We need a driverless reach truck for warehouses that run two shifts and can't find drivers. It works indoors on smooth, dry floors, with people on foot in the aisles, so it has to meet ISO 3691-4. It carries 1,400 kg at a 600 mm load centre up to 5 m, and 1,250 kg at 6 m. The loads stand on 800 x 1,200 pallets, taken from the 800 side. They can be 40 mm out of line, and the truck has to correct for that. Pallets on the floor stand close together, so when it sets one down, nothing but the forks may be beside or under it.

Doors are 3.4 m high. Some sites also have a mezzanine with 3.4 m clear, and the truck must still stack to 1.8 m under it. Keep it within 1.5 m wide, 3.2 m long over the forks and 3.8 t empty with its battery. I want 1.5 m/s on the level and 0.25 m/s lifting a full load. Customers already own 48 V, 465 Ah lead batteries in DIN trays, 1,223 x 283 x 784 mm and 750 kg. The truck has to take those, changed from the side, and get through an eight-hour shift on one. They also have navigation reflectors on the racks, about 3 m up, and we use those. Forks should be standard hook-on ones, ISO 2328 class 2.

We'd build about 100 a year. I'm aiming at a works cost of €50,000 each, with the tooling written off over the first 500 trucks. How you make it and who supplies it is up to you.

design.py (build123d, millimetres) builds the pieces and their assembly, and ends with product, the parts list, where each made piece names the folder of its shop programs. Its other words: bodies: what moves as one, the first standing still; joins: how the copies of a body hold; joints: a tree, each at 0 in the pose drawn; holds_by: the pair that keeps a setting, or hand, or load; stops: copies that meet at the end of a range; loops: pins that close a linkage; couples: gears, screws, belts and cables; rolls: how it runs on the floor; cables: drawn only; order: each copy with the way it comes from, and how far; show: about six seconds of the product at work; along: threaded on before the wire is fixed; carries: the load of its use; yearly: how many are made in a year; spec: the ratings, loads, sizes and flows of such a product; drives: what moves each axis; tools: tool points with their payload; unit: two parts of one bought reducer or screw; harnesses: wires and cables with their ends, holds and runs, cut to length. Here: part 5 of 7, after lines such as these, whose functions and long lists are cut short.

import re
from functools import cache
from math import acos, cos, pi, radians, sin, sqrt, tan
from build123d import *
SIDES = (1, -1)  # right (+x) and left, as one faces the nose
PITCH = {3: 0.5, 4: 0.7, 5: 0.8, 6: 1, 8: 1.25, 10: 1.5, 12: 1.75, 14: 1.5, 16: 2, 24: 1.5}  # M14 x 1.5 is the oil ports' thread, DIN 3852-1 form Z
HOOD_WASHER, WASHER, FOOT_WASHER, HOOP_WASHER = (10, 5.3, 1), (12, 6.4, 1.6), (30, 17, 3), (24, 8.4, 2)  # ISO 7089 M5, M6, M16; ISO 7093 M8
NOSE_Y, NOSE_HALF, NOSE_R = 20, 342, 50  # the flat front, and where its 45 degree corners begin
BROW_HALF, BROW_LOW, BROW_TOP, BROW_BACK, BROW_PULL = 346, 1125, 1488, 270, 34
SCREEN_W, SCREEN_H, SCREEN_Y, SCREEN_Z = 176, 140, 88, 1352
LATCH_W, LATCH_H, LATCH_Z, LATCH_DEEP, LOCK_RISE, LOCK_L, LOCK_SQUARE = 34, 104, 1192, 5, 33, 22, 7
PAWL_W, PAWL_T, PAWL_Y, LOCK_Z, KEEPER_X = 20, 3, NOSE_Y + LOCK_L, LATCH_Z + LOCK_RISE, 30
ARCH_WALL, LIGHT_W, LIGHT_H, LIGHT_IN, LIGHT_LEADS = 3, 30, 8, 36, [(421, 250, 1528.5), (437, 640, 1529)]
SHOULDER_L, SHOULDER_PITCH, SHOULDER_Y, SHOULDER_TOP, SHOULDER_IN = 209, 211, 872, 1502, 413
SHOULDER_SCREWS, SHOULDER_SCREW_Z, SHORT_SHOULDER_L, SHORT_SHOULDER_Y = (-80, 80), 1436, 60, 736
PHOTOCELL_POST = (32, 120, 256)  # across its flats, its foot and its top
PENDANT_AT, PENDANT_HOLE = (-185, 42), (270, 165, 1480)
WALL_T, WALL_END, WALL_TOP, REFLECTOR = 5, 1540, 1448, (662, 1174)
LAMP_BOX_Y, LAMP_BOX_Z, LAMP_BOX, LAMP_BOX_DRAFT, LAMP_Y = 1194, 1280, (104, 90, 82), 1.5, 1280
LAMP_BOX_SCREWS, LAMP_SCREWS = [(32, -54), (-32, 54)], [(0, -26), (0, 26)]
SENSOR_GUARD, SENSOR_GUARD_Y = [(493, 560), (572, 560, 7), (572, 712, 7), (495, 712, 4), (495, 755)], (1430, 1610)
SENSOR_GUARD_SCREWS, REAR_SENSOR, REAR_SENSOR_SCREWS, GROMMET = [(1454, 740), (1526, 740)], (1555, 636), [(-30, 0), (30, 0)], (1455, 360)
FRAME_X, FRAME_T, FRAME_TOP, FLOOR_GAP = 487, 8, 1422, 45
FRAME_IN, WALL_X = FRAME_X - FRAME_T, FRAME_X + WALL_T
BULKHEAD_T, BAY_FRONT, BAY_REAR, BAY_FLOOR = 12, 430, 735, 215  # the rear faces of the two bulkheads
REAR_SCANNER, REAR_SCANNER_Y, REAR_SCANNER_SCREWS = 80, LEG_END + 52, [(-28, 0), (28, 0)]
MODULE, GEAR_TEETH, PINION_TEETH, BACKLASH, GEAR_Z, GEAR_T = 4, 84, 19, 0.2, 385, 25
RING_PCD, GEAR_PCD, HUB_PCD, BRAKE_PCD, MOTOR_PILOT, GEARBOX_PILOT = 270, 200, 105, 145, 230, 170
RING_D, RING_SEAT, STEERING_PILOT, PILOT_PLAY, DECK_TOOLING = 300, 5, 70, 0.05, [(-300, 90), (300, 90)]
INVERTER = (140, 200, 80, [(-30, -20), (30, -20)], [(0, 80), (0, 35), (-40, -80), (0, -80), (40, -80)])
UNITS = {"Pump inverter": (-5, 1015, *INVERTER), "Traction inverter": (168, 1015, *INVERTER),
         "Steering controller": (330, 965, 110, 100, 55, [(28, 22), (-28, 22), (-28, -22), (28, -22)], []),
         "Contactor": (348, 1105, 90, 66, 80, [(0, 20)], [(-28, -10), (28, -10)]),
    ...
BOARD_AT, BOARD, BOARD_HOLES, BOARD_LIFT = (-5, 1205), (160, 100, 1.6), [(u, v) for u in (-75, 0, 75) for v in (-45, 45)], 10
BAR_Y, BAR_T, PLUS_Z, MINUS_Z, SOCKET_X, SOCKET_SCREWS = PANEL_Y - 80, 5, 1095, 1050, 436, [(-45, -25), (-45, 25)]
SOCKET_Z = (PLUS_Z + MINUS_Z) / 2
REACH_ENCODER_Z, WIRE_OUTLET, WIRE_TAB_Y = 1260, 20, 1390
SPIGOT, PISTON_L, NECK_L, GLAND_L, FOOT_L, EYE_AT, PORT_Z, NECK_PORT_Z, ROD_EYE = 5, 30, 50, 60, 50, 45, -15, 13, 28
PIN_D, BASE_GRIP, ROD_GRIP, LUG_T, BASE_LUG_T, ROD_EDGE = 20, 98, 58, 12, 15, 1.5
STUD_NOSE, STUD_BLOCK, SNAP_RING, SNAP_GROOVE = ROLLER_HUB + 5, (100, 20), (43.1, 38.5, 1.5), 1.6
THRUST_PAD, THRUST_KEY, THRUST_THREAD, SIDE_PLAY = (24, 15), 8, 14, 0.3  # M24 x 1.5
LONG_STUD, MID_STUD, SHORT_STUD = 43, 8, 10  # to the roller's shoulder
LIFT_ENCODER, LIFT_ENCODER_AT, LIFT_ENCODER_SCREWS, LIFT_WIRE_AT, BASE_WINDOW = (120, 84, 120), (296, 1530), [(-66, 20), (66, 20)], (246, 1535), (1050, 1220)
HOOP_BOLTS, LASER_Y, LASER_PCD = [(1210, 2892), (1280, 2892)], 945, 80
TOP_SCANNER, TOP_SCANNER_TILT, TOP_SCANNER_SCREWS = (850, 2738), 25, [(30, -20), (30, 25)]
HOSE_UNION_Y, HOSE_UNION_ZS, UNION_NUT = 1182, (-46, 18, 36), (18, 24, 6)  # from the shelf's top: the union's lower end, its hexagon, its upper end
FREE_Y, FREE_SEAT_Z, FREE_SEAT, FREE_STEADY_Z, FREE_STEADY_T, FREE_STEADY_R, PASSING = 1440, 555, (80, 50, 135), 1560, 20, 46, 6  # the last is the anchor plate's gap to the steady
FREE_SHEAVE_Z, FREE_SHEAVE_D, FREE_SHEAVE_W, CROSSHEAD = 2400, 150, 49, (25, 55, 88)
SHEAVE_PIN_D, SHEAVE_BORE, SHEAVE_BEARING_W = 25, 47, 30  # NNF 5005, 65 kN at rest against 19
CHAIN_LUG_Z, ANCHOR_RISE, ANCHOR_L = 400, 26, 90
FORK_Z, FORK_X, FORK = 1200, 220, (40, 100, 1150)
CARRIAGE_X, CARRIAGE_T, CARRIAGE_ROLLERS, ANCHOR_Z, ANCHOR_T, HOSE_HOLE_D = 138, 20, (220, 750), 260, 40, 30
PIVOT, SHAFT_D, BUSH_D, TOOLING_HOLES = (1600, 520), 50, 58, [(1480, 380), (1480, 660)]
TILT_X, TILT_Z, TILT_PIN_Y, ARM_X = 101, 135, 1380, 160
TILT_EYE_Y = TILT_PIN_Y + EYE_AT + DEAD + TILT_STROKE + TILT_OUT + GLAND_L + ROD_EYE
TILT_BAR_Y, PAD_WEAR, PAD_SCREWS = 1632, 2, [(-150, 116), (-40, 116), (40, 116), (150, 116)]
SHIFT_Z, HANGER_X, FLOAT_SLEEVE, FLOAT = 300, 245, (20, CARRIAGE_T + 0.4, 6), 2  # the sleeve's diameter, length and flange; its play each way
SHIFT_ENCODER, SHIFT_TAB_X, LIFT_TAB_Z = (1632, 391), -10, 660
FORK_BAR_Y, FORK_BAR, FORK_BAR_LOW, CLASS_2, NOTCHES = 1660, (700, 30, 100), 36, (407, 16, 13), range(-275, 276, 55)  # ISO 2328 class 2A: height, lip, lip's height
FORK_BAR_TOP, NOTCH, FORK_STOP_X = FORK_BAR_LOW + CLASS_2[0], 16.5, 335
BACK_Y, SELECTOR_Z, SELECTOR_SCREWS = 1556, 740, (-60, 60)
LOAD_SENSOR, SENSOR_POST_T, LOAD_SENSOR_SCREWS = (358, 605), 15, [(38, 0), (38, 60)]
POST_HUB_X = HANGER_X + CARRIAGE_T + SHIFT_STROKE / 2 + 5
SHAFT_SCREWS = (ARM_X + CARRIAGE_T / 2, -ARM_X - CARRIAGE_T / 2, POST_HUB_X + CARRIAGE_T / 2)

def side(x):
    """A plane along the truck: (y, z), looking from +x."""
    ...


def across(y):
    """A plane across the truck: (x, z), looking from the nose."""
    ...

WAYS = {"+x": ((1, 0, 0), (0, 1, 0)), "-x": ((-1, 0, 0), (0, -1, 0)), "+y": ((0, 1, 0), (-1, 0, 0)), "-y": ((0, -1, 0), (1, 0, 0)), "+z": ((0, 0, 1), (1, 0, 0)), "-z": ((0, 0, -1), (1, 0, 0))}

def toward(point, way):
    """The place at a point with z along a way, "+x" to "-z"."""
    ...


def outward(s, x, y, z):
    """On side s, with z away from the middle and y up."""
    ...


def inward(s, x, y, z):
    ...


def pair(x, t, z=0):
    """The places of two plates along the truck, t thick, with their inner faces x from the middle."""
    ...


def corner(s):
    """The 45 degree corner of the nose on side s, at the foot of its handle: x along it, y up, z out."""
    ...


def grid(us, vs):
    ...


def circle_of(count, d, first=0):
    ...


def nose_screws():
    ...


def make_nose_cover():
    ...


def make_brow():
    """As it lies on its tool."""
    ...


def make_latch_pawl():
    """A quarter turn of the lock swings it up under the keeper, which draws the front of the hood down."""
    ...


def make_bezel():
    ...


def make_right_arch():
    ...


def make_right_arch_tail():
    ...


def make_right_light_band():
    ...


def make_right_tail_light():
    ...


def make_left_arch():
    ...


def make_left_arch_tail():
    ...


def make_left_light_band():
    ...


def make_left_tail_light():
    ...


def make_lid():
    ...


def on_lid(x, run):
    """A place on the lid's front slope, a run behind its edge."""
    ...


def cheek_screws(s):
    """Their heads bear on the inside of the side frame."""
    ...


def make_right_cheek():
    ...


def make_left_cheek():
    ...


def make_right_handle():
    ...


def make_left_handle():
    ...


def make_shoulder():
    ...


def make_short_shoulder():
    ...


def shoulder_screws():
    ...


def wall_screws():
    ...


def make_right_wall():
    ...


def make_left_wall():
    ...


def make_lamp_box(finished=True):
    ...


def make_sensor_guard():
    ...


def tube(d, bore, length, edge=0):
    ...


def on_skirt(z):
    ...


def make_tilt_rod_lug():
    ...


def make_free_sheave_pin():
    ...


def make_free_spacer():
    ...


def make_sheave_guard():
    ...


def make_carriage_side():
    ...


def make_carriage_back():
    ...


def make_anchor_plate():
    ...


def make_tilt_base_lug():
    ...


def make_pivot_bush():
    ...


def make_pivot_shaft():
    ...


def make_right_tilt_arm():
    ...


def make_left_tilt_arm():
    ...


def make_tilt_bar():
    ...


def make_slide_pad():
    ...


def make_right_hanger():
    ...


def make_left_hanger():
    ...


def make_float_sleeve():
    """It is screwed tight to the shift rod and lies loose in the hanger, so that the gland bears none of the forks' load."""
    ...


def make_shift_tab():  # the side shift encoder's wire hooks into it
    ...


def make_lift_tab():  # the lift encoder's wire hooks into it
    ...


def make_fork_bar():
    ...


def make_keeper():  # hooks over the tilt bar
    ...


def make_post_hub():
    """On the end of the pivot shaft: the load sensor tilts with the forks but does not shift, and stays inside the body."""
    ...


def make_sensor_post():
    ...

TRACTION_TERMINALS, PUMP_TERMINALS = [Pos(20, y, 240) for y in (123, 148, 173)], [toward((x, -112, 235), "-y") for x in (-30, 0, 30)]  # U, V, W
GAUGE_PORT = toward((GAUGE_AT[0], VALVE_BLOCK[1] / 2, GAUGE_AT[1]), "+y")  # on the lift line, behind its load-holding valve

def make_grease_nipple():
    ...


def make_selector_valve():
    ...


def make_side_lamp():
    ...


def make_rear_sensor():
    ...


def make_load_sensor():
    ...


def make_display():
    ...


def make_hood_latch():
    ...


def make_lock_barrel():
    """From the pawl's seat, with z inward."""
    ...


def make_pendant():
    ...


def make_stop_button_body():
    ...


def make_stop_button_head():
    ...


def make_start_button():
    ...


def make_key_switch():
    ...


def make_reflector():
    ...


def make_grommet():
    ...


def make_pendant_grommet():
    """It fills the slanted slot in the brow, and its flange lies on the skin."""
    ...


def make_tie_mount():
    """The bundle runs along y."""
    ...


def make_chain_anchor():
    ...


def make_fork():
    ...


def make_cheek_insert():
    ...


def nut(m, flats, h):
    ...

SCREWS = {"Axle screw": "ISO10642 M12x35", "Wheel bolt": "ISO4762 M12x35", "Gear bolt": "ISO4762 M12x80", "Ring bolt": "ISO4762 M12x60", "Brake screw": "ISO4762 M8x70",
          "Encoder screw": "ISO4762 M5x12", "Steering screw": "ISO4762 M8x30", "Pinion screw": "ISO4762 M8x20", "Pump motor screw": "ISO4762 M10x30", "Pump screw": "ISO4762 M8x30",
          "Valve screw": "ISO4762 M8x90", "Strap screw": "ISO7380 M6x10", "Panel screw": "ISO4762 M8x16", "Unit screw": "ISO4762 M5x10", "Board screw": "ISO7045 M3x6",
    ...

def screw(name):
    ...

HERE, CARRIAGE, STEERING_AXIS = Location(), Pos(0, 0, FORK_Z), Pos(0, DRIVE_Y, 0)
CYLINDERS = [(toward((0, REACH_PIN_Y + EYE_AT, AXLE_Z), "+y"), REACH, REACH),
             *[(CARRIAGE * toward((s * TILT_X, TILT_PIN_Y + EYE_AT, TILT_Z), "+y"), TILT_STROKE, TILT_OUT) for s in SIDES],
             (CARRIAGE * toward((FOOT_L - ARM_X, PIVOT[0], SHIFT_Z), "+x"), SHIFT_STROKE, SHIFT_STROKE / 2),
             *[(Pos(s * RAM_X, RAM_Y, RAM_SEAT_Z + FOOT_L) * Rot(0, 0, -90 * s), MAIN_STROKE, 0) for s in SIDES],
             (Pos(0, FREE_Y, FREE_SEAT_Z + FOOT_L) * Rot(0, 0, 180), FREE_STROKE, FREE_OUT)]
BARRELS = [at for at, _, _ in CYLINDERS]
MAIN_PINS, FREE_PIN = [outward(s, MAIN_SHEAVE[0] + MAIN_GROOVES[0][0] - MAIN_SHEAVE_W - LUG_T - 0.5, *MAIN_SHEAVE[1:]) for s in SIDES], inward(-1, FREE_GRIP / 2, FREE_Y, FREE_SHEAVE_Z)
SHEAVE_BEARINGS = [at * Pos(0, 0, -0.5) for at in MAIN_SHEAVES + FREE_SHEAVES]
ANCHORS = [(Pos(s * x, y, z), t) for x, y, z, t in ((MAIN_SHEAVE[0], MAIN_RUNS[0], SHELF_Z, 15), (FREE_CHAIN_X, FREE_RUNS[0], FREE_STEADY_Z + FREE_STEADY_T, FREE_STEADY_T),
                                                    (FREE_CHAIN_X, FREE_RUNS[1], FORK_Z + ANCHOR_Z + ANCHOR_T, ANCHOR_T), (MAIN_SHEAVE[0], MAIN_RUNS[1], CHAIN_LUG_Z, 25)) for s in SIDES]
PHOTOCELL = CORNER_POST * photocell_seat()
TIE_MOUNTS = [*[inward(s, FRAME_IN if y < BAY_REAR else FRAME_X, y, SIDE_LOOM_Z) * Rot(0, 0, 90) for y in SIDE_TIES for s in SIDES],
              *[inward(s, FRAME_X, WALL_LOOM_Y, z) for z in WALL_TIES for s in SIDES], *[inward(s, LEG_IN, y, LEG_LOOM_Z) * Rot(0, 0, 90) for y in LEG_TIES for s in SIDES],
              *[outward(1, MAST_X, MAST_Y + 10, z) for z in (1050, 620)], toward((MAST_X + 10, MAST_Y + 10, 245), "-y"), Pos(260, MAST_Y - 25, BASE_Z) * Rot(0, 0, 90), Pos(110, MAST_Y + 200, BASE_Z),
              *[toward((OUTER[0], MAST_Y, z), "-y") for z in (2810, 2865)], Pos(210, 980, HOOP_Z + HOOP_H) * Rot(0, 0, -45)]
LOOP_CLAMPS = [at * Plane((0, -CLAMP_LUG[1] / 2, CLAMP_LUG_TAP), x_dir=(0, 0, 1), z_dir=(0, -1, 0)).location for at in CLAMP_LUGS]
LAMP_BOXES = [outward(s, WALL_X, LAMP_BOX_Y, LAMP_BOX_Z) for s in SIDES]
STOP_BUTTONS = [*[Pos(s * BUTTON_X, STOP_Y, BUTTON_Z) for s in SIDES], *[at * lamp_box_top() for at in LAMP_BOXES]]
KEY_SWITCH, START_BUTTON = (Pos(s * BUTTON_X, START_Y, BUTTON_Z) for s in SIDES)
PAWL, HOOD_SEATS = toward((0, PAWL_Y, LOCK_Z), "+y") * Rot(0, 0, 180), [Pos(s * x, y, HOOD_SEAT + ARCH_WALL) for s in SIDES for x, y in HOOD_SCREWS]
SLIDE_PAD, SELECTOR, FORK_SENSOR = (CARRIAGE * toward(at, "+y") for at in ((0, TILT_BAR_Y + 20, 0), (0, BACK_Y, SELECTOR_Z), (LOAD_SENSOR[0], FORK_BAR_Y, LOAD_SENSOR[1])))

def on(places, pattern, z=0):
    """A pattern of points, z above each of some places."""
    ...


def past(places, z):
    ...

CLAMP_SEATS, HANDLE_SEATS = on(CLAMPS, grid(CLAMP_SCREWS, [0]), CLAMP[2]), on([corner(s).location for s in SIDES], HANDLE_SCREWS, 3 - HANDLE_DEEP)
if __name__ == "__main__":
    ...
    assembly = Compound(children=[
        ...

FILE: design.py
        *[at * make_free_spacer() for at in past(SHEAVE_BEARINGS[2:], SHEAVE_BEARING_W)],  # Free spacer
        FREE_PIN * make_free_sheave_pin(),  # Free sheave pin-1
        *[toward((0, FREE_Y, FREE_SHEAVE_Z), way) * make_sheave_guard() for way in ("-y", "+y")],  # Sheave guard
        *[Pos(0, FREE_Y + 15 * s, FREE_SHEAVE_Z + CROSSHEAD[2] + 3) * screw("Guard screw") for s in SIDES],  # Guard screw
        *[at * Pos(0, 0, ANCHOR_RISE) * make_chain_anchor() for at, _ in ANCHORS],  # Chain anchor
        *[at * toward((0, 0, -t), "-z") * nut(12, 18, 10.8) for at, t in ANCHORS],  # Anchor nut
        *[at * nut(12, 18, 10.8) for at, _ in ANCHORS],  # Jam nut

        *[at * make_carriage_side() for at in pair(CARRIAGE_X, CARRIAGE_T, FORK_Z)],  # Carriage side
        CARRIAGE * across(BACK_Y).location * make_carriage_back(),  # Carriage back-1
        CARRIAGE * Pos(0, 0, ANCHOR_Z) * make_anchor_plate(),  # Anchor plate-1
        *[at * make_tilt_base_lug() for at in pair(CARRIAGE_X + CARRIAGE_T - BASE_GRIP, 10, FORK_Z)],  # Tilt base lug
        CARRIAGE * outward(1, CARRIAGE_X + CARRIAGE_T, LIFT_WIRE_AT[1], LIFT_TAB_Z) * make_lift_tab(),  # Lift tab-1
        *[CARRIAGE * outward(s, x, *PIVOT) * make_pivot_bush() for x in (CARRIAGE_X, HANGER_X) for s in SIDES],  # Pivot bush
        SELECTOR * make_selector_valve(),  # Selector valve-1
        *[at * screw("Selector screw") for at in on(SELECTOR, grid(SELECTOR_SCREWS, [0]), 40)],  # Selector screw
        CARRIAGE * toward((0, *PIVOT), "+x") * make_pivot_shaft(),  # Pivot shaft-1
        pair(ARM_X, CARRIAGE_T, FORK_Z)[0] * make_right_tilt_arm(),  # Right tilt arm-1
        pair(ARM_X, CARRIAGE_T, FORK_Z)[1] * make_left_tilt_arm(),  # Left tilt arm-1
        *[CARRIAGE * Pos(x, *PIVOT) * Pos(0, 0, SHAFT_D / 2 + 20) * screw("Shaft screw") for x in SHAFT_SCREWS],  # Shaft screw
        CARRIAGE * across(TILT_BAR_Y + 20).location * make_tilt_bar(),  # Tilt bar-1
        *[Pos(s * TILT_X, TILT_EYE_Y, TILT_Z) * at * Rot(0, 0, 180) * make_tilt_rod_lug() for s in SIDES for at in pair(ROD_GRIP / 2 - LUG_T, LUG_T, FORK_Z)],  # Tilt rod lug
        SLIDE_PAD * make_slide_pad(),  # Slide pad-1
        *[at * screw("Pad screw") for at in on(SLIDE_PAD, PAD_SCREWS, 8 - PAD_WEAR)],  # Pad screw

        CARRIAGE * outward(-1, ARM_X + CARRIAGE_T, PIVOT[0], SHIFT_Z) * screw("Shift screw"),  # Shift screw-1
        CARRIAGE * outward(1, HANGER_X, PIVOT[0], SHIFT_Z) * make_float_sleeve(),  # Float sleeve-1
        CARRIAGE * outward(1, HANGER_X + sum(FLOAT_SLEEVE[1:]), PIVOT[0], SHIFT_Z) * screw("Sleeve screw"),  # Sleeve screw-1
        *[CARRIAGE * Pos(s * (HANGER_X + CARRIAGE_T / 2), PIVOT[0] + 2, PIVOT[1] + 50) * make_grease_nipple() for s in SIDES],  # Grease nipple
        pair(HANGER_X, CARRIAGE_T, FORK_Z)[0] * make_right_hanger(),  # Right hanger-1
        pair(HANGER_X, CARRIAGE_T, FORK_Z)[1] * make_left_hanger(),  # Left hanger-1
        *[CARRIAGE * Pos(0, FORK_BAR_Y, z) * Rot(0, turn, 0) * Pos(0, 0, -FORK_BAR[2]) * make_fork_bar() for z, turn in ((FORK_BAR_TOP, 0), (FORK_BAR_LOW, 180))],  # Fork bar
        CARRIAGE * side(-10).location * make_keeper(),  # Keeper-1
        CARRIAGE * toward((SHIFT_TAB_X, FORK_BAR_Y, SHIFT_ENCODER[1] + WIRE_OUTLET), "-y") * Rot(0, 0, 90) * make_shift_tab(),  # Shift tab-1
        *[CARRIAGE * toward((s * FORK_STOP_X, FORK_BAR_Y + FORK_BAR[1], z), "+y") * screw("Fork stop") for z in (FORK_BAR_TOP - FORK_BAR[2] / 2, FORK_BAR_LOW + FORK_BAR[2] / 2) for s in SIDES],  # Fork stop
        CARRIAGE * side(POST_HUB_X).location * make_post_hub(),  # Post hub-1
        CARRIAGE * across(FORK_BAR_Y).location * make_sensor_post(),  # Sensor post-1
        FORK_SENSOR * make_load_sensor(),  # Load sensor-1
        *[at * Rot(180, 0, 0) * screw("Load sensor screw") for at in on(FORK_SENSOR, LOAD_SENSOR_SCREWS, -SENSOR_POST_T)],  # Load sensor screw
        *[Pos(s * FORK_X, FORK_BAR_Y + FORK_BAR[1], FORK_Z) * make_fork() for s in SIDES],  # Fork
        *[Pos(s * FORK_X, FORK_BAR_Y + FORK_BAR[1] - CLASS_2[1] / 2, FORK_Z + FORK_BAR_TOP + 27) * screw("Fork lock") for s in SIDES],  # Fork lock

        pair(FRAME_X, WALL_T)[0] * make_right_wall(),  # Right wall-1
        pair(FRAME_X, WALL_T)[1] * make_left_wall(),  # Left wall-1
        *[outward(s, WALL_X, y, z) * screw("Wall screw") for s in SIDES for y, z in wall_screws()],  # Wall screw
        *[outward(s, FRAME_X, SHOULDER_Y + k * SHOULDER_PITCH, 0) * make_shoulder() for s in SIDES for k in range(3)],  # Shoulder
        *[outward(s, FRAME_X, SHORT_SHOULDER_Y, 0) * make_short_shoulder() for s in SIDES],  # Short shoulder
        *[outward(s, WALL_X, y, z) * screw("Shoulder screw") for s in SIDES for y, z in shoulder_screws()],  # Shoulder screw
        *[at * make_lamp_box() for at in LAMP_BOXES],  # Lamp box
        *[at * screw("Lamp box screw") for at in on(LAMP_BOXES, LAMP_BOX_SCREWS, 3)],  # Lamp box screw
        *[outward(s, WALL_X, LAMP_Y, LAMP_BOX_Z) * make_side_lamp() for s in SIDES],  # Side lamp
        *[inward(s, FRAME_X, LAMP_Y, LAMP_BOX_Z + v) * screw("Lamp screw") for s in SIDES for _, v in LAMP_SCREWS],  # Lamp screw
        across(SENSOR_GUARD_Y[1]).location * make_sensor_guard(),  # Sensor guard-1
        *[outward(1, WALL_X + 3, y, z) * screw("Sensor guard screw") for y, z in SENSOR_GUARD_SCREWS],  # Sensor guard screw
        inward(1, SENSOR_GUARD[1][0] - 3, *REAR_SENSOR) * make_rear_sensor(),  # Rear sensor-1
        *[at * screw("Rear sensor screw") for at in on(outward(1, SENSOR_GUARD[1][0], *REAR_SENSOR), REAR_SENSOR_SCREWS)],  # Rear sensor screw
        outward(1, FRAME_X, *GROMMET) * make_grommet(),  # Grommet-1
        *[outward(s, FRAME_X, *REFLECTOR) * make_reflector() for s in SIDES],  # Reflector
        *[at * make_tie_mount() for at in TIE_MOUNTS],  # Tie mount

        HERE * make_right_cheek(),  # Right cheek-1
        HERE * make_left_cheek(),  # Left cheek-1
        *[at * make_cheek_insert() for s in SIDES for at in past(cheek_screws(s), -FRAME_T)],  # Cheek insert
        *[at * screw("Cheek screw") for s in SIDES for at in cheek_screws(s)],  # Cheek screw
        HERE * make_nose_cover(),  # Nose cover-1
        *[at * tube(*WASHER) for at in nose_screws()],  # Nose washer
        *[at * screw("Nose screw") for at in past(nose_screws(), WASHER[2])],  # Nose screw
        corner(1).location * make_right_handle(),  # Right handle-1
        corner(-1).location * make_left_handle(),  # Left handle-1
        *[at * tube(*WASHER) for at in HANDLE_SEATS],  # Handle washer
        *[at * screw("Handle screw") for at in past(HANDLE_SEATS, WASHER[2])],  # Handle screw
        Rot(90 - BROW_PULL, 0, 0) * make_brow(),  # Brow-1
        side(0).location * make_lid(),  # Lid-1
        HERE * make_right_arch(),  # Right arch-1
        HERE * make_left_arch(),  # Left arch-1
        HERE * make_right_arch_tail(),  # Right arch tail-1
        HERE * make_left_arch_tail(),  # Left arch tail-1
        *[at * tube(*HOOD_WASHER) for at in HOOD_SEATS],  # Hood washer
        *[at * screw("Hood screw") for at in past(HOOD_SEATS, HOOD_WASHER[2])],  # Hood screw
        HERE * make_right_light_band(),  # Right light band-1
        HERE * make_left_light_band(),  # Left light band-1
        HERE * make_right_tail_light(),  # Right tail light-1
        HERE * make_left_tail_light(),  # Left tail light-1
        HERE * make_bezel(),  # Bezel-1
        toward((0, SCREEN_Y, SCREEN_Z), "+y") * make_display(),  # Display-1
        toward((0, NOSE_Y, LATCH_Z), "-y") * make_hood_latch(),  # Hood latch-1
        PAWL * make_latch_pawl(),  # Latch pawl-1
        PAWL * make_lock_barrel(),  # Lock barrel-1
        PAWL * Pos(0, 0, PAWL_T) * nut(6, 10, 5.2),  # Pawl nut-1
        on_lid(*PENDANT_AT) * make_pendant(),  # Pendant-1
        Pos(*PENDANT_HOLE) * make_pendant_grommet(),  # Pendant grommet-1
        *[at * make_stop_button_body() for at in STOP_BUTTONS],  # Stop button
        *[at * make_stop_button_head() for at in STOP_BUTTONS],  # Stop button head
        KEY_SWITCH * make_key_switch(),  # Key switch-1
        START_BUTTON * make_start_button(),  # Start button-1
        *[at * nut(22, 27, 5) for at in past([*STOP_BUTTONS, KEY_SWITCH, START_BUTTON], -ARCH_WALL - 5)],  # Button nut
    ])


# ================================================================ parts list
def named(text):
    """The copies in a list such as "Lid, Fork-2, Wheel bolt-1..5"."""
    items = [re.fullmatch(r"(.+?)(?:-(\d+))?(?:\.\.(\d+))?", item).groups() for item in text.split(", ")]
    return [name if name[0] == "@" else f"{name}-{k}" for name, first, last in items for k in range(int(first or 1), int(last or first or 1) + 1)]


def made(material, finish, names):
    return {name: {"folder": name.lower().replace(" ", "_"), "material": material, "finish": finish} for name in names.split(", ")}


def bought(what, finish, grams, material="steel", threads=(), **more):
    return {"bought": what, "finish": finish, "material": material, "grams": grams, **({"threads": threads} if threads else {}), **more}


def threads(m, places, depth, male=False, pitch=None):
    """From each place, against its z."""
    return [{"male": male, "d": m, "pitch": pitch or PITCH[m], "from": xyz(at), "to": xyz(at * Pos(0, 0, -depth))} for at in places]


def xyz(at):
    return [round(c, 3) + 0.0 for c in (at.position if isinstance(at, Location) else at)]


def axis_of(at):
    return [round(c, 6) + 0.0 for c in at.z_axis.direction]


BLACK, GREY, CASE, BRIGHT = "#151515 paint", "#55585c paint", "black plastic", "zinc steel"
GEARBOX, SLEWING = "helical-bevel wheel gearbox 20:1", "sealed four-point slewing ring 170 x 300 x 50"
TRACTION_MOTOR, STEERING_MOTOR = "induction motor 48 V 5 kW", "servo motor 48 V 600 W with 56:1 gear and two-channel absolute safety encoder"
BATTERY_UNIT, SCANNER, STOP_BUTTON = "lead traction battery 48 V 465 Ah, DIN 43531 C", "safety laser scanner 190 degrees 24 V", "emergency stop button 22 mm, two break contacts"
SHEAVE_BEARING, FAN_UNIT, HOOD_LATCH = "sealed sheave roller bearing NNF 5005, 25 x 47 x 30", "fan 119 x 38, 24 V 11 W, 230 m3/h, with guard", "flush grip with quarter-turn cam lock"
SCREW_FINISHES = {"Nose screw": "#efece4 paint", "Handle screw": "#8e8f90 paint",
                  **{f"{name} screw": BRIGHT for name in ("Clamp", "Clip", "Loop", "Wall", "Shoulder", "Lamp box", "Sensor guard", "Rail", "Tube", "Leg", "Top scanner")}}
PIECES = {
    **made("structural steel S355", BLACK,
           "Front bulkhead, Rear bulkhead, Nose guard, Right side frame, Left side frame, Right skirt, Left skirt, Belly plate, Battery deck, Drive deck, Leg plate, Wheel hood, Leg cheek, "
           "Reach channel, Wall post, Wall rail, Chain tray, Reach base lug, Handle bracket, Hood bracket, Tank shelf, Tank stop, Right rail bar, Left rail bar, Reach base, Reach side, Reach rod lug, "
           "Long stud, Mid stud, Short stud, Rail flange, Outer web, Foot pad, Outer tie, Deck tie, Mast bow, Bow shelf, Ram seat, Ram steady, Loop bracket, Hoop lug, Sensor hoop, Laser plate, "
           "Scanner cheek, Middle flange, Middle web, Middle tie, Head plate, Sheave cheek, Inner web, Foot tie, Inner tie, Chain lug, Free lift seat, Free lift steady, Crosshead, Carriage side, "
           "Carriage back, Anchor plate, Tilt base lug, Right tilt arm, Left tilt arm, Tilt bar, Tilt rod lug, Right hanger, Left hanger, Fork bar, Keeper, Sensor post, "
           "Eye base, Foot base, Free lift base, Reach barrel, Tilt barrel, Shift barrel, Ram barrel, Free lift barrel, Neck, Free lift neck, Battery bar, Battery guide, Wire tab, Loom rod, "
           "Counterweight, Battery stop, Latch keeper, Photocell post, Stud block, Top stop, Pulley cheek, Lift tab, Shift tab, Post hub, Chain beam, Bow gusset, Seat rib, Deck arm, Clamp lug"),
    **made("mild steel S235", BLACK, "Rail tube, Right wall, Left wall, Sensor guard, Tip guard, Sliding deck, Sheave guard, Tank strap"),
    **made("steel DC01", "blackened steel", "Foot shim, Thin shim"),
    **made("steel C45", "chrome", "Reach rod, Tilt rod, Shift rod, Ram rod, Free lift rod"),
    **made("alloy steel 42CrMo4", "chrome", "Pivot shaft"),  # its bar comes quenched and tempered
    **made("alloy steel 42CrMo4", "blackened steel", "Base pin, Rod pin"),
    **made("steel C45", BRIGHT, "Main sheave pin, Free sheave pin, Float sleeve"),
    **made("steel C45", "blackened steel", "Load axle, Steering gear, Steering pinion, Main sheave, Free sheave"),
    **made("mild steel S235", BRIGHT, "Wheel spacer, Bearing spacer, Main spacer, Free spacer"),
    **made("structural steel S355", BRIGHT, "Latch pawl"),
    **made("cast iron", "blackened steel", "Gland, Ram gland, Free lift gland, Piston, Free lift piston"),
    **made("sintered bronze", "bronze", "Pivot bush"),
    **made("phosphor bronze", "bronze", "Thrust pad"),
    **made("copper", "tin", "Plus bar, Minus bar"),
    **made("aluminium 6061-T6", "aluminium", "Electrical panel, Rail strip"),
    **made("acetal (POM)", "white plastic", "Slide pad, Cable clamp"),
    **made("acetal (POM)", CASE, "Slide strip, Hose pulley"),
    **made("HDPE", "#e4e0d0 plastic", "Tank"),
    **made("FR4", "green", "Valve board"),
    **made("ABS", "#efece4 plastic", "Nose cover, Right cheek, Left cheek"),
    **made("ABS", "#8e8f90 plastic", "Bezel, Right handle, Left handle"),
    **made("ABS", CASE, "Brow, Lid, Right arch, Left arch, Right arch tail, Left arch tail, Shoulder, Short shoulder, Lamp box"),
    **{name: {"bought": size, "finish": SCREW_FINISHES.get(name, "blackened steel")} for name, size in SCREWS.items()},
    "Anchor nut": {"bought": "ISO4032 M12"},
    "Jam nut": {"bought": "ISO4032 M12"},
    "Pawl nut": {"bought": "ISO4032 M6"},
    "Foot washer": {"bought": "ISO7089 M16"},
    "Hood washer": {"bought": "ISO7089 M5"},
    "Hoop washer": bought("large washer 8.4 x 24 x 2, ISO 7093", BRIGHT, 6),
    "Clamp washer": {"bought": "ISO7089 M6"},
    "Handle washer": {"bought": "ISO7089 M6"},
    "Nose washer": {"bought": "ISO7089 M6", "finish": "#efece4 paint"},
    "Cheek insert": {"bought": "INSERT M4x6"},
    "Pin clip": bought("DIN6799 15", "blackened steel", 4),
    "Sheave clip": bought("DIN6799 19", "blackened steel", 8),
    "Roller clip": bought("snap ring SW 40 x 1.5, a spring wire clip", "blackened steel", 3, "spring steel", flexible=True),
    "Rod end ring": {"bought": "ORING 14x2", "material": "rubber NBR"},
    "Pendant grommet": bought("angled oval cord grommet 24 x 16 for 5 mm", "black rubber", 5, "rubber NBR"),
    **{f"{name} edge strip": bought("self-adhesive rubber strip 12 x 3, cut to length", "black rubber", grams, "rubber NBR") for name, grams in (("Hose", 13), ("Cable", 13), ("Tray", 11))},
    "Tank bush": bought("tank grommet 24 x 32 x 5", "black rubber", 8, "rubber NBR"),
    "Filler bush": bought("tank grommet 42 x 50 x 5", "black rubber", 13, "rubber NBR"),
    "Strainer": bought("suction strainer 125 um with bulkhead thread M33 x 2 and hose tail 25", BRIGHT, 300, threads=threads(33, past(HERE, 4), 24, True, 2)),
    "Strainer gasket": bought("flat gasket 33 x 46 x 2", "black rubber", 2, "rubber NBR"),
    "Strainer nut": bought("bulkhead nut M33 x 2", BRIGHT, 38, threads=threads(33, past(HERE, 8), 8, False, 2)),
    "Suction hose": bought("suction hose SAE 100R4, 25 x 35, cut to length", "black rubber", 65, "rubber NBR"),
    "Hose clamp": bought("worm-drive hose clip 25-40, DIN 3017", BRIGHT, 22),
    "Gland ring": {"bought": "ORING 56x3", "material": "rubber NBR"},
    "Free lift gland ring": {"bought": "ORING 71x3", "material": "rubber NBR"},
    **{name: bought(what, "black rubber", 6, "rubber NBR") for name, what in (
        ("Rod seal", "rod seal 32 x 38 x 7"), ("Ram seal", "rod seal 40 x 48 x 7"), ("Free lift seal", "rod seal 55 x 63 x 7"), ("Piston seal", "piston seal 50 x 42 x 8"),
        ("Free lift piston seal", "piston seal 65 x 57 x 8"), ("Rod wiper", "wiper 32 x 40 x 6"), ("Ram wiper", "wiper 40 x 48 x 6"), ("Free lift wiper", "wiper 55 x 63 x 6"), ("Grommet", "grommet 18 x 26 x 5"))},
    "Rail plug": bought("rubber bumper plug for tube 35 x 3", "black rubber", 18, "rubber NR"),
    "Load wheel": bought("polyurethane load wheel 250 x 130, Vulkollan, rated 2600 kg at 1.7 m/s", "#6b4a24 plastic", 18200),
    "Bearing outer ring": bought("ball bearing 6208-2RS", "steel", 240),
    "Bearing inner ring": bought("ball bearing 6208-2RS", "steel", 130),
    "Sheave outer ring": bought(SHEAVE_BEARING, "steel", 130),
    "Sheave inner ring": bought(SHEAVE_BEARING, "steel", 100),
    "Gearbox case": bought(GEARBOX, GREY, 36000, "cast iron", threads(12, on(HERE, circle_of(8, GEAR_PCD), GEAR_Z), 22)),
    "Gearbox input": bought(GEARBOX, "steel", 1200),
    "Gearbox layshaft": bought(GEARBOX, "steel", 2800),
    "Gearbox hub": bought(GEARBOX, "steel", 5000, threads=threads(12, on(HERE, circle_of(5, HUB_PCD), 5), 24)),
    "Drive wheel": bought("polyurethane drive wheel 343 x 114", "#6b4a24 plastic", 17000),
    "Slewing inner ring": bought(SLEWING, "steel", 6000),
    "Slewing outer ring": bought(SLEWING, "steel", 7500, threads=threads(12, on(HERE, circle_of(8, RING_PCD, 22.5) + circle_of(4, RING_PCD, 45), 45 + RING_SEAT), 40 + RING_SEAT)),
    "Traction stator": bought(TRACTION_MOTOR, GREY, 28000, threads=threads(8, on(HERE, circle_of(3, BRAKE_PCD, 90), 300), 18) + threads(8, TRACTION_TERMINALS, 20)),
    "Traction rotor": bought(TRACTION_MOTOR, "steel", 14000),
    "Brake": bought("spring-applied brake 60 N m, 24 V 50 W", BRIGHT, 6000, threads=threads(5, on(HERE, grid((-38, 38), [0]), 55), 12)),
    "Motor encoder": bought("hollow-shaft safety encoder 1024 lines, two separate channels, 24 V", "aluminium", 250, "aluminium"),
    "Wire encoder": bought("draw-wire encoder 1 m, two separate channels, CANopen and SSI, 24 V", "aluminium", 400, "aluminium"),
    "Lift encoder": bought("draw-wire encoder 7.5 m, two separate channels, CANopen and SSI, 24 V", "aluminium", 2000, "aluminium"),
    "Steering motor": bought(STEERING_MOTOR, GREY, 9000),
    "Steering output": bought(STEERING_MOTOR, "steel", 750, threads=threads(8, [toward((0, 0, 0.5), "-z")], 21.5)),
    "Pinion key": bought("parallel key DIN 6885 B 8 x 7 x 25", "steel", 11),
    "Pinion washer": bought("shaft end washer 8.4 x 38 x 3", BRIGHT, 25),
    "Pump motor": bought("induction motor 48 V 8 kW S3 with pump flange", GREY, 32000,
                         threads=threads(8, on(HERE, grid([0], (-56, 56)), 260), 18) + threads(8, PUMP_TERMINALS, 20)),
    "Gear pump": bought("gear pump group 2, 11 cm3, 210 bar", "aluminium", 3200),
    "Tank fitting": bought("push-in return elbow 25 with 18L cone, check valve and dip pipe", BRIGHT, 600),
    "Filler cap": bought("push-in breather cap 43", CASE, 80, "PA6"),
    "Pressure sensor": bought("pressure sensor 250 bar, two channels, 24 V, M14 x 1.5", "steel", 110, threads=threads(14, [HERE], 11, True)),
    "Valve block": bought("valve block, six 24 V proportional coils, load-holding valves, return filter, hand lowering, relief 140 bar", BRIGHT, 10000, threads=threads(14, [GAUGE_PORT], 14)),
    "Selector valve": bought("6/2 selector valve 24 V CANopen with load-holding valves", "blackened steel", 4000),
    "Lift manifold": bought("lift manifold with 5 bar sequence check", "blackened steel", 1100),
    "Hose block": bought("hose junction block, two ways", "blackened steel", 800),
    "Junction box": bought("M12 junction box", CASE, 150, "PA6"),
    "Elbow": bought("swivel elbow M14 x 1.5 taper, DIN 3852-1 form C", BRIGHT, 70, threads=threads(14, [HERE], 9, True)),
    "Burst valve": bought("hose-burst valve in a swivel elbow M14 x 1.5 taper, DIN 3852-1 form C", BRIGHT, 120, threads=threads(14, [HERE], 9, True)),
    "Grease nipple": bought("grease nipple DIN 71412 A M6", BRIGHT, 3, threads=threads(6, [HERE], 5.5, True)),
    "Union": bought("straight union M14 x 1.5 taper, DIN 3852-1 form C", BRIGHT, 35, threads=threads(14, [HERE], 9, True)),
    "Bulkhead union": bought("long bulkhead union 12L, M18 x 1.5", BRIGHT, 115, threads=threads(18, past(HERE, HOSE_UNION_ZS[1]), HOSE_UNION_ZS[1] - HOSE_UNION_ZS[0], True, 1.5)),
    "Union nut": bought("bulkhead nut M18 x 1.5", BRIGHT, 12, threads=threads(18, past(HERE, UNION_NUT[2]), UNION_NUT[2], False, 1.5)),
    "Breather": bought("sintered breather M14 x 1.5", "bronze", 9, "bronze", threads(14, [HERE], 9, True)),
    "Inverter": bought("motor inverter 48 V 350 A CANopen, with two-channel safe torque off", CASE, 2800, "aluminium", threads(8, on(HERE, INVERTER[4], INVERTER[2]), 20)),
    "Steering controller": bought("steering inverter 48 V 40 A CANopen, with two-channel safe torque off", CASE, 800, "aluminium"),
    "Contactor": bought("line contactor 250 A, breaks 1500 A, with mirror contact, coil 24 V", CASE, 850, "PA6", threads(8, on(HERE, UNITS["Contactor"][6], UNITS["Contactor"][4]), 20)),
    "Converter": bought("DC-DC converter 48 V to 24 V 400 W, common minus, four outputs fused at 8 A", "aluminium", 700, "aluminium"),
    "Fuse box": bought("fuse box with key relay, 2 A and 10 A", CASE, 150, "PA6"),
    "Stud fuse": bought("bolt-on fuse holder M8 with fuse 16 A 80 V", CASE, 20, "copper"),
    "Fan frame": bought(FAN_UNIT, CASE, 270, "aluminium"),
    "Fan rotor": bought(FAN_UNIT, CASE, 120, "PA6"),
    "Horn": bought("warning sounder 24 V", CASE, 60, "ABS"),
    "Navigation controller": bought("vehicle and navigation controller 24 V", "aluminium", 1000, "aluminium"),
    "Safety controller": bought("safety controller 24 V with four encoder inputs", "yellow plastic", 900, "PC"),
    "Radio": bought("WLAN client 24 V with aerial", "aluminium", 250, "aluminium"),
    "Standoff": bought("spacer bolt M3 x 10", "brass", 2, "brass", threads(3, [HERE], 6, True) + threads(3, past(HERE, BOARD_LIFT), 7)),
    "Battery plug": bought("battery plug SB350", "#2a4d9b plastic", 330, "PC"),
    "Battery socket": bought("battery socket SB350 with M8 posts", "#2a4d9b plastic", 450, "PC",
                             threads(8, on(across(BAR_Y - BAY_FRONT).location, grid([0], (PLUS_Z - SOCKET_Z, MINUS_Z - SOCKET_Z))), 20)),
    "Main fuse": bought("strip fuse 250 A, DIN 43560", "copper", 90, "copper"),
    "Battery tray": bought(BATTERY_UNIT, BLACK, 100000),
    "Battery cells": bought(BATTERY_UNIT, CASE, 650000, "lead"),
    "Safety scanner": bought(SCANNER, "#e6c619 paint", 2900, "aluminium", threads(8, [toward((x, 40, 0), "-z") for x in (-50, 50)], 16)),
    "Scanner window": bought(SCANNER, CASE, 400, "PC"),
    "Rear scanner": bought("compact safety laser scanner 275 degrees 24 V", BLACK, 700, "aluminium", threads(5, [toward((u, v, 0), "-z") for u, v in REAR_SCANNER_SCREWS], 12)),
    "Photocell": bought("diffuse photocell M18 x 1, range 0.4 m, 24 V", "#1f7a5a plastic", 60, "ABS", threads(18, [HERE], PHOTOCELL_POST[0], True, 1)),
    "Top scanner": bought("obstacle laser scanner 270 degrees 24 V", BLACK, 1100, "aluminium", threads(5, [outward(s, 51, y, z) for s in SIDES for y, z in TOP_SCANNER_SCREWS], 12)),
    "Navigation laser": bought("navigation laser scanner 360 degrees 24 V", "#8e9296 paint", 1400, "aluminium", threads(6, [toward((x, y, 0), "-z") for x, y in circle_of(3, LASER_PCD, 90)], 14)),
    **{name: bought(what, finish, grams, material, threads(5, [toward((u, v, 0), "-z") for u, v in screws], 12)) for name, what, finish, grams, material, screws in (
        ("Side lamp", "LED warning lamp 24 V 3 W", "#e8281e plastic", 200, "PC", LAMP_SCREWS), ("Rear sensor", "rear obstacle laser sensor 24 V", BLACK, 900, "aluminium", REAR_SENSOR_SCREWS),
        ("Load sensor", "pallet-finding 3D camera with inclinometer 24 V", "aluminium", 1100, "aluminium", LOAD_SENSOR_SCREWS))},
    "Buffer": bought("rubber buffer 50 x 65 with M10 stud", "black rubber", 190, "rubber NR", threads(10, [HERE], 16, True)),
    "Mast roller": bought("sealed mast roller 40 x 129 x 22", "blackened steel", 1800),
    "Reach roller": bought("sealed full-complement mast roller 40 x 129 x 28", "blackened steel", 2300),
    "Hose clip": bought("saddle clip 13", "white plastic", 4, "PA6"),
    "Twin saddle": bought("cushioned steel saddle clip for two hoses of 10, for M6", BRIGHT, 12),
    "Hose saddle": bought("cushioned steel saddle clip 10 for M6", BRIGHT, 10),
    "Cable saddle": bought("cushioned steel saddle clip 7 for M6", BRIGHT, 8),
    "Lift hose clamp": bought("cushioned steel loop clamp 16 x 15 for M6, DIN 3016", BRIGHT, 14),
    "Reach hose clamp": bought("cushioned steel loop clamp 10 x 15 for M6, DIN 3016", BRIGHT, 11),
    "Tie mount": bought("self-adhesive cable tie mount 19 x 19", CASE, 1, "PA6"),
    "Chain anchor": bought("leaf chain anchor bolt M12", "blackened steel", 180, threads=threads(12, [HERE], ANCHOR_L, True)),
    "Fork": bought("forged fork 100 x 40 x 1150, ISO 2328 class 2A", BLACK, 45000, threads=threads(16, [Pos(0, -CLASS_2[1] / 2, FORK_BAR_TOP + 27)], 27)),
    "Reflector": bought("self-adhesive reflector 76 x 38", "#e8741e plastic", 18, "acrylic"),
    **{name: bought("flexible LED band 30 x 8, 24 V, cut to length", "#f0323c plastic", grams, "PVC")
       for name, grams in (("Right light band", 100), ("Left light band", 100), ("Right tail light", 30), ("Left tail light", 30))},
    "Display": bought("touch panel 8 inch 24 V", "#39414d plastic", 1100, "PC"),
    "Hood latch": bought(HOOD_LATCH, BLACK, 120, "zinc"),
    "Lock barrel": bought(HOOD_LATCH, BLACK, 30, "zinc", threads(6, past(HERE, PAWL_T + 8), 8.5, True)),
    "Pendant": bought("hand control pendant", CASE, 160, "ABS"),
    "Stop button": bought(STOP_BUTTON, "#e6c619 plastic", 35, "PA6", threads(22, [HERE], 14, True, 1)),
    "Stop button head": bought(STOP_BUTTON, "red plastic", 12, "PA6"),
    "Start button": bought("push button 22 mm, one make contact", CASE, 30, "PA6", threads(22, [HERE], 14, True, 1)),
    "Key switch": bought("key switch 22 mm, two positions, one make contact", CASE, 45, "PA6", threads(22, [HERE], 14, True, 1)),
    "Button nut": bought("push button nut M22 x 1", CASE, 2, "PA6", threads(22, past(HERE, 5), 5, False, 1)),
}
for name, d in (("Gland", 60), ("Ram gland", 60), ("Free lift gland", 75)):
    PIECES[name]["threads"] = threads(d, past(HERE, NECK_L - 4), 17.5, True, 2)
for name, d in (("Neck", 60), ("Free lift neck", 75)):
    PIECES[name]["threads"] = threads(d, past(HERE, NECK_L - 5), 19, False, 2)
for name, seat in (("Long stud", LONG_STUD), ("Mid stud", MID_STUD), ("Short stud", SHORT_STUD)):
    PIECES[name]["threads"] = threads(THRUST_PAD[0], past(HERE, seat + STUD_NOSE), THRUST_THREAD)
PIECES["Thrust pad"]["threads"] = threads(THRUST_PAD[0], past(HERE, THRUST_PAD[1]), THRUST_PAD[1], True)

# Each cylinder: base, barrel and neck; gland, its ring, seal and wiper; rod, piston, its screw, seal and O-ring
CYLINDER_PIECES = {
    "reach": ("Eye base, Reach barrel, Neck", "Gland, Gland ring, Rod seal, Rod wiper", "Reach rod, Piston, Piston screw, Piston seal, Rod end ring"),
    **{f"{hand} tilt": (f"Eye base-{k}, Tilt barrel-{k - 1}, Neck-{k}", f"Gland-{k}, Gland ring-{k}, Rod seal-{k}, Rod wiper-{k}", f"Tilt rod-{k - 1}, Piston-{k}, Piston screw-{k}, Piston seal-{k}, Rod end ring-{k}")
       for hand, k in (("right", 2), ("left", 3))},
    "shift": ("Foot base, Shift barrel, Neck-4", "Gland-4, Gland ring-4, Rod seal-4, Rod wiper-4", "Shift rod, Piston-4, Piston screw-4, Piston seal-4, Rod end ring-4"),
    **{f"{hand} ram": (f"Foot base-{k + 1}, Ram barrel-{k}, Neck-{k + 4}", f"Ram gland-{k}, Gland ring-{k + 4}, Ram seal-{k}, Ram wiper-{k}", f"Ram rod-{k}, Piston-{k + 4}, Piston screw-{k + 4}, Piston seal-{k + 4}, Rod end ring-{k + 4}")
       for hand, k in (("right", 1), ("left", 2))},
    "free lift": ("Free lift base, Free lift barrel, Free lift neck", "Free lift gland, Free lift gland ring, Free lift seal, Free lift wiper", "Free lift rod, Free lift piston, Piston screw-7, Free lift piston seal, Rod end ring-7")}


def barrel_of(name):
    return ", ".join(CYLINDER_PIECES[name][:2])


def rod_of(name):
    return CYLINDER_PIECES[name][2]


def with_rollers(first, last):
    return ", ".join(f"{name}-{first}..{last}" for name in ("Roller clip", "Thrust pad"))


BODIES = {
    "chassis": "Front bulkhead",
    "drive unit": "Gearbox case, Steering gear, Slewing inner ring, Gear bolt-1..8",
    "drive wheel": "Gearbox hub, Drive wheel, Wheel bolt-1..5",
    "layshaft": "Gearbox layshaft",
    "rotor": "Traction rotor, Gearbox input",
    "pinion": "Steering output, Pinion key, Steering pinion, Pinion washer, Pinion screw",
    "right load wheel": "Load wheel, Bearing outer ring-1..2",
    "left load wheel": "Load wheel-2, Bearing outer ring-3..4",
    "outer mast": "Reach base, Reach side-1..2, Reach rod lug-1..2, Buffer-1..2, Short stud-5..8, Reach roller-1..4, Rod pin, Pin clip-4, Lift encoder, Encoder screw-7..8, Rail flange-1..4, "
                  "Chain beam, Bow gusset-1..2, Bulkhead union, Union nut-1..2, Foot shim-1..2, Thin shim-1..4, Deck arm-1..2, Clamp lug-1..6, Lift hose clamp-1..6, Loop screw-1..6, "
                  "Outer web-1..2, Foot pad-1..2, Foot bolt-1..8, Foot washer-1..8, Wire tab, Outer tie, Deck tie, Mast bow, Bow shelf, Ram seat-1..2, Ram foot screw-1..2, Ram steady-1..2, Loop bracket-1..2, Long stud-1..2, "
                  "Mast roller-1..2, Sliding deck, Deck screw-1..8, Cable clamp-1..4, Clamp washer-1..8, Clamp screw-1..8, Hose clip-1..4, Clip screw-1..4, Lift manifold-1..2, Junction box, Hose block, Block screw-1..8, "
                  "Hoop lug-1..2, Sensor hoop, Hoop bolt-1..2, Hoop washer-1..2, Hoop pivot bolt-1..2, Laser plate, Navigation laser, Laser screw-1..3, Scanner cheek-1..2, Top scanner, Top scanner screw-1..4, Chain anchor-1..2, "
                  f"Anchor nut-1..2, Jam nut-1..2, Burst valve-1..2, Breather-1..2, Tie mount-19..26, Stud block-1..2, {with_rollers(1, 2)}, {with_rollers(13, 16)}, "
                  f"{rod_of('reach')}, {barrel_of('right ram')}, {barrel_of('left ram')}",
    "middle mast": "Middle web-1..2, Middle flange-1..4, Middle tie-1..3, Long stud-3..4, Mid stud-1..2, Mast roller-3..6, Head plate, Head bolt-1..4, Ram head screw-1..2, Sheave cheek-1..4, "
                   f"Main sheave pin-1..2, Sheave clip-1..2, Sheave inner ring-1..2, Main spacer-1..2, Pulley cheek-1..2, Rod pin-4, Pin clip-7, Stud block-3..6, {with_rollers(3, 6)}, "
                   f"{rod_of('right ram')}, {rod_of('left ram')}",
    "inner mast": "Inner web-1..2, Rail flange-5..8, Foot tie, Inner tie-1..3, Mid stud-3..4, Mast roller-7..8, Chain lug-1..2, Free lift seat, Seat rib, Free lift foot screw, Free lift steady, Chain anchor-3..4, "
                  f"Chain anchor-7..8, Anchor nut-3..4, Anchor nut-7..8, Jam nut-3..4, Jam nut-7..8, Burst valve-3, Breather-3, Hose block-2, Block screw-9..10, Stud block-7..8, {with_rollers(7, 8)}, "
                  f"Top stop-1..2, Top stop screw-1..4, Twin saddle-1..2, Hose saddle-1..2, Cable saddle-1..2, Saddle screw-1..5, {barrel_of('free lift')}",
    "crosshead": f"Crosshead, Crosshead stud, Free sheave pin, Sheave clip-3, Sheave inner ring-3..4, Free spacer-1..2, Sheave guard-1..2, Guard screw-1..2, {rod_of('free lift')}",
    **{f"{hand} {kind.lower()} sheave": f"{kind} sheave-{k}, Sheave outer ring-{k + before}" for kind, before in (("Main", 0), ("Free", 2)) for hand, k in (("right", 1), ("left", 2))},
    "hose pulley": "Hose pulley",
    "hood lock": "Lock barrel, Latch pawl, Pawl nut",
    "carriage": "Carriage side-1..2, Carriage back, Anchor plate, Tilt base lug-1..2, Short stud-1..4, Mast roller-9..12, Pivot bush-1..2, Selector valve, Selector screw-1..2, Base pin-2..3, "
                "Pin clip-2..3, Chain anchor-5..6, Anchor nut-5..6, Jam nut-5..6, Lift tab, Hose saddle-3..4, Cable saddle-3, Saddle screw-6..8, " + with_rollers(9, 12),
    "tilt frame": "Tilt bar, Right tilt arm, Left tilt arm, Tilt rod lug-1..4, Pivot shaft, Shaft screw-1..3, Slide pad, Pad screw-1..4, Rod pin-2..3, Pin clip-5..6, Shift screw, Union-5..6, "
                  "Wire encoder-2, Encoder screw-5..6, Post hub, Sensor post, Load sensor, Load sensor screw-1..2, " + barrel_of("shift"),
    "right tilt barrel": "Union-1..2, " + barrel_of("right tilt"),
    "left tilt barrel": "Union-3..4, " + barrel_of("left tilt"),
    "right tilt rod": rod_of("right tilt"),
    "left tilt rod": rod_of("left tilt"),
    "forks": "Fork bar-1..2, Right hanger, Left hanger, Keeper, Shift tab, Fork-1..2, Fork lock-1..2, Fork stop-1..4, Pivot bush-3..4, Grease nipple-1..2, Float sleeve, Sleeve screw, " + rod_of("shift"),
}


# ================================================================ joins
def joined(how, *seams):
    """Seams such as "Lid: Brow, Right arch". Where several copies stand on the left, those on the right are dealt out to them in equal shares."""
    joins = []
    for seam in seams:
        left, right = map(named, seam.split(": "))
        joins += [[left[k * len(left) // len(right)], other, how] for k, other in enumerate(right)]
    return joins

JOINS = [
    *joined("weld",
            "Front bulkhead: Nose guard, Drive deck, Tank shelf, Belly plate, Battery deck, Leg plate-1..2, Reach base lug-1..2, Right side frame, Left side frame",
            "Belly plate: Reach channel-1..2", "Tank shelf: Tank stop-1..2", "Battery deck: Leg plate-1..2, Rear bulkhead", "Rear bulkhead: Right side frame, Left side frame, Wall rail-1..2, Chain tray-1..2",
            "Rear bulkhead: Battery stop-1..2, Battery guide", "Outer web: Wire tab", "Loom rod: Latch keeper",
            "Front bulkhead: Counterweight-1..4", "Counterweight-1..3: Counterweight-2..4",
            "Drive deck: Right side frame, Left side frame, Handle bracket-1..2, Loom rod",
            "Right side frame: Nose guard, Right skirt, Hood bracket", "Left side frame: Nose guard, Left skirt, Hood bracket-2", "Leg plate-1..2: Right skirt, Left skirt",
            *[f"Leg plate-1..2: {name}-1..2" for name in ("Reach channel", "Wheel hood", "Wall post")], "Wheel hood-1..2: Leg cheek-1..2",
            "Wall post-1..2: Wall rail-1..2", "Rail tube-1..2: Right rail bar, Left rail bar",
            "Reach base: Reach side-1..2, Reach rod lug-1..2", "Reach side-1..2: Short stud-5..8",
            "Outer web-1..2: Rail flange-1..4", *[f"Outer web-1..2: {name}-1..2" for name in ("Foot pad", "Stud block", "Hoop lug", "Loop bracket")],
            *[f"{name}: Rail flange, Rail flange-3" for name in ("Outer tie", "Deck tie", "Chain beam", "Bow gusset-1..2")], "Mast bow: Outer web-1..2, Bow shelf",
            "Chain beam: Bow shelf, Bow gusset-1..2", "Bow shelf: Bow gusset-1..2", "Deck tie: Deck arm-1..2",
            "Outer tie: Clamp lug-1..3", "Rail flange: Clamp lug-4..6", "Front bulkhead: Clamp lug-7..10", "Battery deck: Clamp lug-11..12",
            "Rail flange-2, Rail flange-4: Ram seat-1..2", "Rail flange-2, Rail flange-4: Ram steady-1..2", "Laser plate: Sensor hoop, Scanner cheek-1..2",
            "Middle web-1..2: Middle flange-1..4", "Middle web-1..2: Stud block-3..4", "Middle web-1..2: Stud block-5..6", "Middle flange: Middle tie-1..3", "Middle flange-3: Middle tie-1..3",
            "Stud block-1..2, Stud block-7..8: Rail flange-1..8", "Stud block-3..6: Middle flange-1..4, Middle flange-1..4", "Stud block-1..8: Long stud-1..4, Mid stud-1..4",
            "Head plate: Sheave cheek-1..4, Pulley cheek-1..2", "Inner web-1..2: Rail flange-5..8", "Inner web-1..2: Stud block-7..8", "Rail flange-5: Foot tie, Inner tie-1..3, Chain lug", "Rail flange-7: Foot tie, Inner tie-1..3, Chain lug-2",
            "Foot tie, Inner tie: Free lift seat, Free lift steady", "Seat rib: Foot tie, Free lift seat",
            "Carriage back: Carriage side-1..2", "Anchor plate: Carriage side-1..2, Tilt base lug-1..2", "Carriage side-1..2: Short stud-1..4", "Carriage side: Lift tab", "Post hub: Sensor post",
            "Tilt bar: Right tilt arm, Left tilt arm, Tilt rod lug-1..4", "Fork bar: Right hanger, Left hanger, Shift tab", "Fork bar-2: Right hanger, Left hanger, Keeper",
            *["{1}: {0}, {2}".format(*named(shell)) for shell, _, _ in CYLINDER_PIECES.values()]),
    *joined("press", "Long stud-1..4, Mid stud-1..4, Short stud-1..8: Mast roller-1..12, Reach roller-1..4", "Load wheel-1..2: Bearing outer ring-1..4",
            "Main sheave-1..2, Free sheave-1..2: Sheave outer ring-1..4", "Carriage side-1..2, Right hanger, Left hanger: Pivot bush-1..4",
            "Gland-1..4, Ram gland-1..2, Free lift gland: Rod wiper-1..4, Ram wiper-1..2, Free lift wiper", "Rail tube-1..2: Rail plug-1..4",
            "Brow: Pendant grommet", "Tank: Tank bush, Filler bush", "Tank bush, Filler bush: Tank fitting, Filler cap", "Suction hose: Gear pump, Strainer", "Battery socket: Battery plug"),
    *joined("clamp", "Suction hose: Hose clamp-1..2", "Long stud-1..4, Mid stud-1..4, Short stud-1..8: Roller clip-1..16"),
    *joined("glue", "Long stud-1..4, Mid stud-1..4, Short stud-1..8: Thrust pad-1..16", "Neck-5..6, Free lift neck: Breather-1..3"),  # thread locker
    *joined("glue", "Front bulkhead: Hose edge strip, Cable edge strip", "Rear bulkhead: Tray edge strip-1..2"),
    *joined("press", "Right cheek, Left cheek: Cheek insert-1..8"),  # they are melted in
    *joined("glue", "Brow: Lid, Right arch, Left arch, Bezel, Hood latch", "Lid: Right arch, Left arch, Right arch tail, Left arch tail", "Bezel: Display", "Nose cover: Right handle, Left handle",
            "Right arch, Left arch, Right arch tail, Left arch tail: Right light band, Left light band, Right tail light, Left tail light", "Right side frame, Left side frame: Reflector-1..2",
            "Right side frame, Left side frame, Right side frame, Left side frame, Right wall, Left wall, Right wall, Left wall: Tie mount-1..8",
            *[f"Right wall, Left wall: Tie mount-{k}..{k + 1}" for k in (9, 11, 13)], "Leg plate-1..2, Leg plate-1..2: Tie mount-15..18",
            "Outer web: Tie mount-19..20", "Foot pad: Tie mount-21", "Reach base: Tie mount-22..23", "Rail flange: Tie mount-24..25", "Laser plate: Tie mount-26"),
    *joined("rests", "Lid: Pendant", "Slide strip: Battery tray", "Slide strip-2: Battery tray"),
]


# ================================================================ order of assembly
def put(text, way="+z", travel=100, then=None):
    """A step. The way is "+x" to "-z", a vector, or a place's z; a second move may follow."""
    way = list(WAYS[way][0]) if isinstance(way, str) else axis_of(way) if isinstance(way, Location) else list(way)
    return {"put": named(text), **({"path": [[c * travel for c in way], list(then)]} if then else {"from": way, "travel": travel})}


def each(text, ways, travel=100):
    """A step for each way, with the copies dealt out in equal shares."""
    copies = named(text)
    share = len(copies) // len(ways)
    return [put(", ".join(copies[k * share:(k + 1) * share]), way, travel) for k, way in enumerate(ways)]


def opened(text):
    return {"put": named(text), "in_place": "opened"}


def group(name, *steps):
    return {"group": name, "steps": list(steps)}


def cylinder(name, fittings=""):
    k = list(CYLINDER_PIECES).index(name)
    (base, barrel, collar), (guide, ring, seal, wiper), (bar, plunger, bolt, packing, end_ring) = map(named, CYLINDER_PIECES[name])
    out, back, stroke = BARRELS[k], BARRELS[k] * Rot(180, 0, 0), CYLINDERS[k][1]
    return group(f"{name} cylinder", put(base), put(barrel, out), put(collar, out),
                 group(f"{name} piston", put(plunger), put(end_ring, out), put(bar, out), put(bolt, back), opened(packing)), put(f"@{name} piston", out, stroke + 150),
                 group(f"{name} gland", put(guide), opened(ring), opened(seal), put(wiper, out)), put(f"@{name} gland", out, stroke + 250), *([put(fittings)] if fittings else []))


def anchored(*numbers):
    return [step for k in numbers for step in (group(f"anchor {k}", put(f"Chain anchor-{k}"), put(f"Jam nut-{k}", "-z")), put(f"@anchor {k}"), put(f"Anchor nut-{k}", "-z"))]


def rollers(text, first, ways):
    """The rollers of both sides, then their snap rings and thrust pads."""
    clips, pads = with_rollers(first, first + len(named(text)) - 1).split(", ")
    return [*each(text, ways), opened(clips), *each(pads, ways)]


def loop_clamps(first, last, travel=40, then=None):
    """Clamps that face one way, then their screws."""
    copies = f"Lift hose clamp-{first}..{last}" if last <= 6 else f"Reach hose clamp-{first - 6}..{last - 6}"
    return [put(text, LOOP_CLAMPS[first - 1], travel, then) for text in (copies, f"Loop screw-{first}..{last}")]


def with_bearing(copy, k, way):
    return [put(copy), put(f"Sheave outer ring-{k}, Sheave inner ring-{k}", way)]


OUTSIDE, INSIDE = ("+x", "-x"), ("-x", "+x")
CHASSIS_STEPS = [
    put("Front bulkhead"), put("Clamp lug-7..10", "-y"), *each("Counterweight-1..4", ["-y"] * 4), put("Nose guard, Drive deck, Tank shelf", "-y"), put("Belly plate, Reach base lug-1..2", "+y"),
    put("Leg plate-1..2", "+y", 800), put("Reach channel-1..2", "+z", 250), group("battery deck", put("Battery deck"), put("Clamp lug-11..12", "-z")),
    put("@battery deck"), put("Rear bulkhead"), put("Battery stop-1..2, Battery guide", "-y"),
    *each("Right side frame, Left side frame", OUTSIDE), put("Right skirt", (1, -1, 0), 200), put("Left skirt", (-1, -1, 0), 200),
    put("Wheel hood-1..2", "+z", 300), *each("Leg cheek-1..2", OUTSIDE), put("Wall post-1..2, Handle bracket-1..2, Hood bracket-1..2, Tank stop-1..2, Loom rod"), put("Chain tray-1..2, Wall rail-1..2, Latch keeper"),
    put("Hose edge strip, Cable edge strip", "+y"), put("Tray edge strip-1..2", "-y"),
    put("Slide strip-1..2", "+z", 20, (1300, 0, 0)), put("Slide screw-1..8", "+z", 40, (1300, 0, 0)),
    put("Photocell post", "+z", 170, (0, -250, 0)), put("Skirt screw-1..2", on_skirt(0)), put("Photocell", PHOTOCELL, 40, (0, -250, 0))]
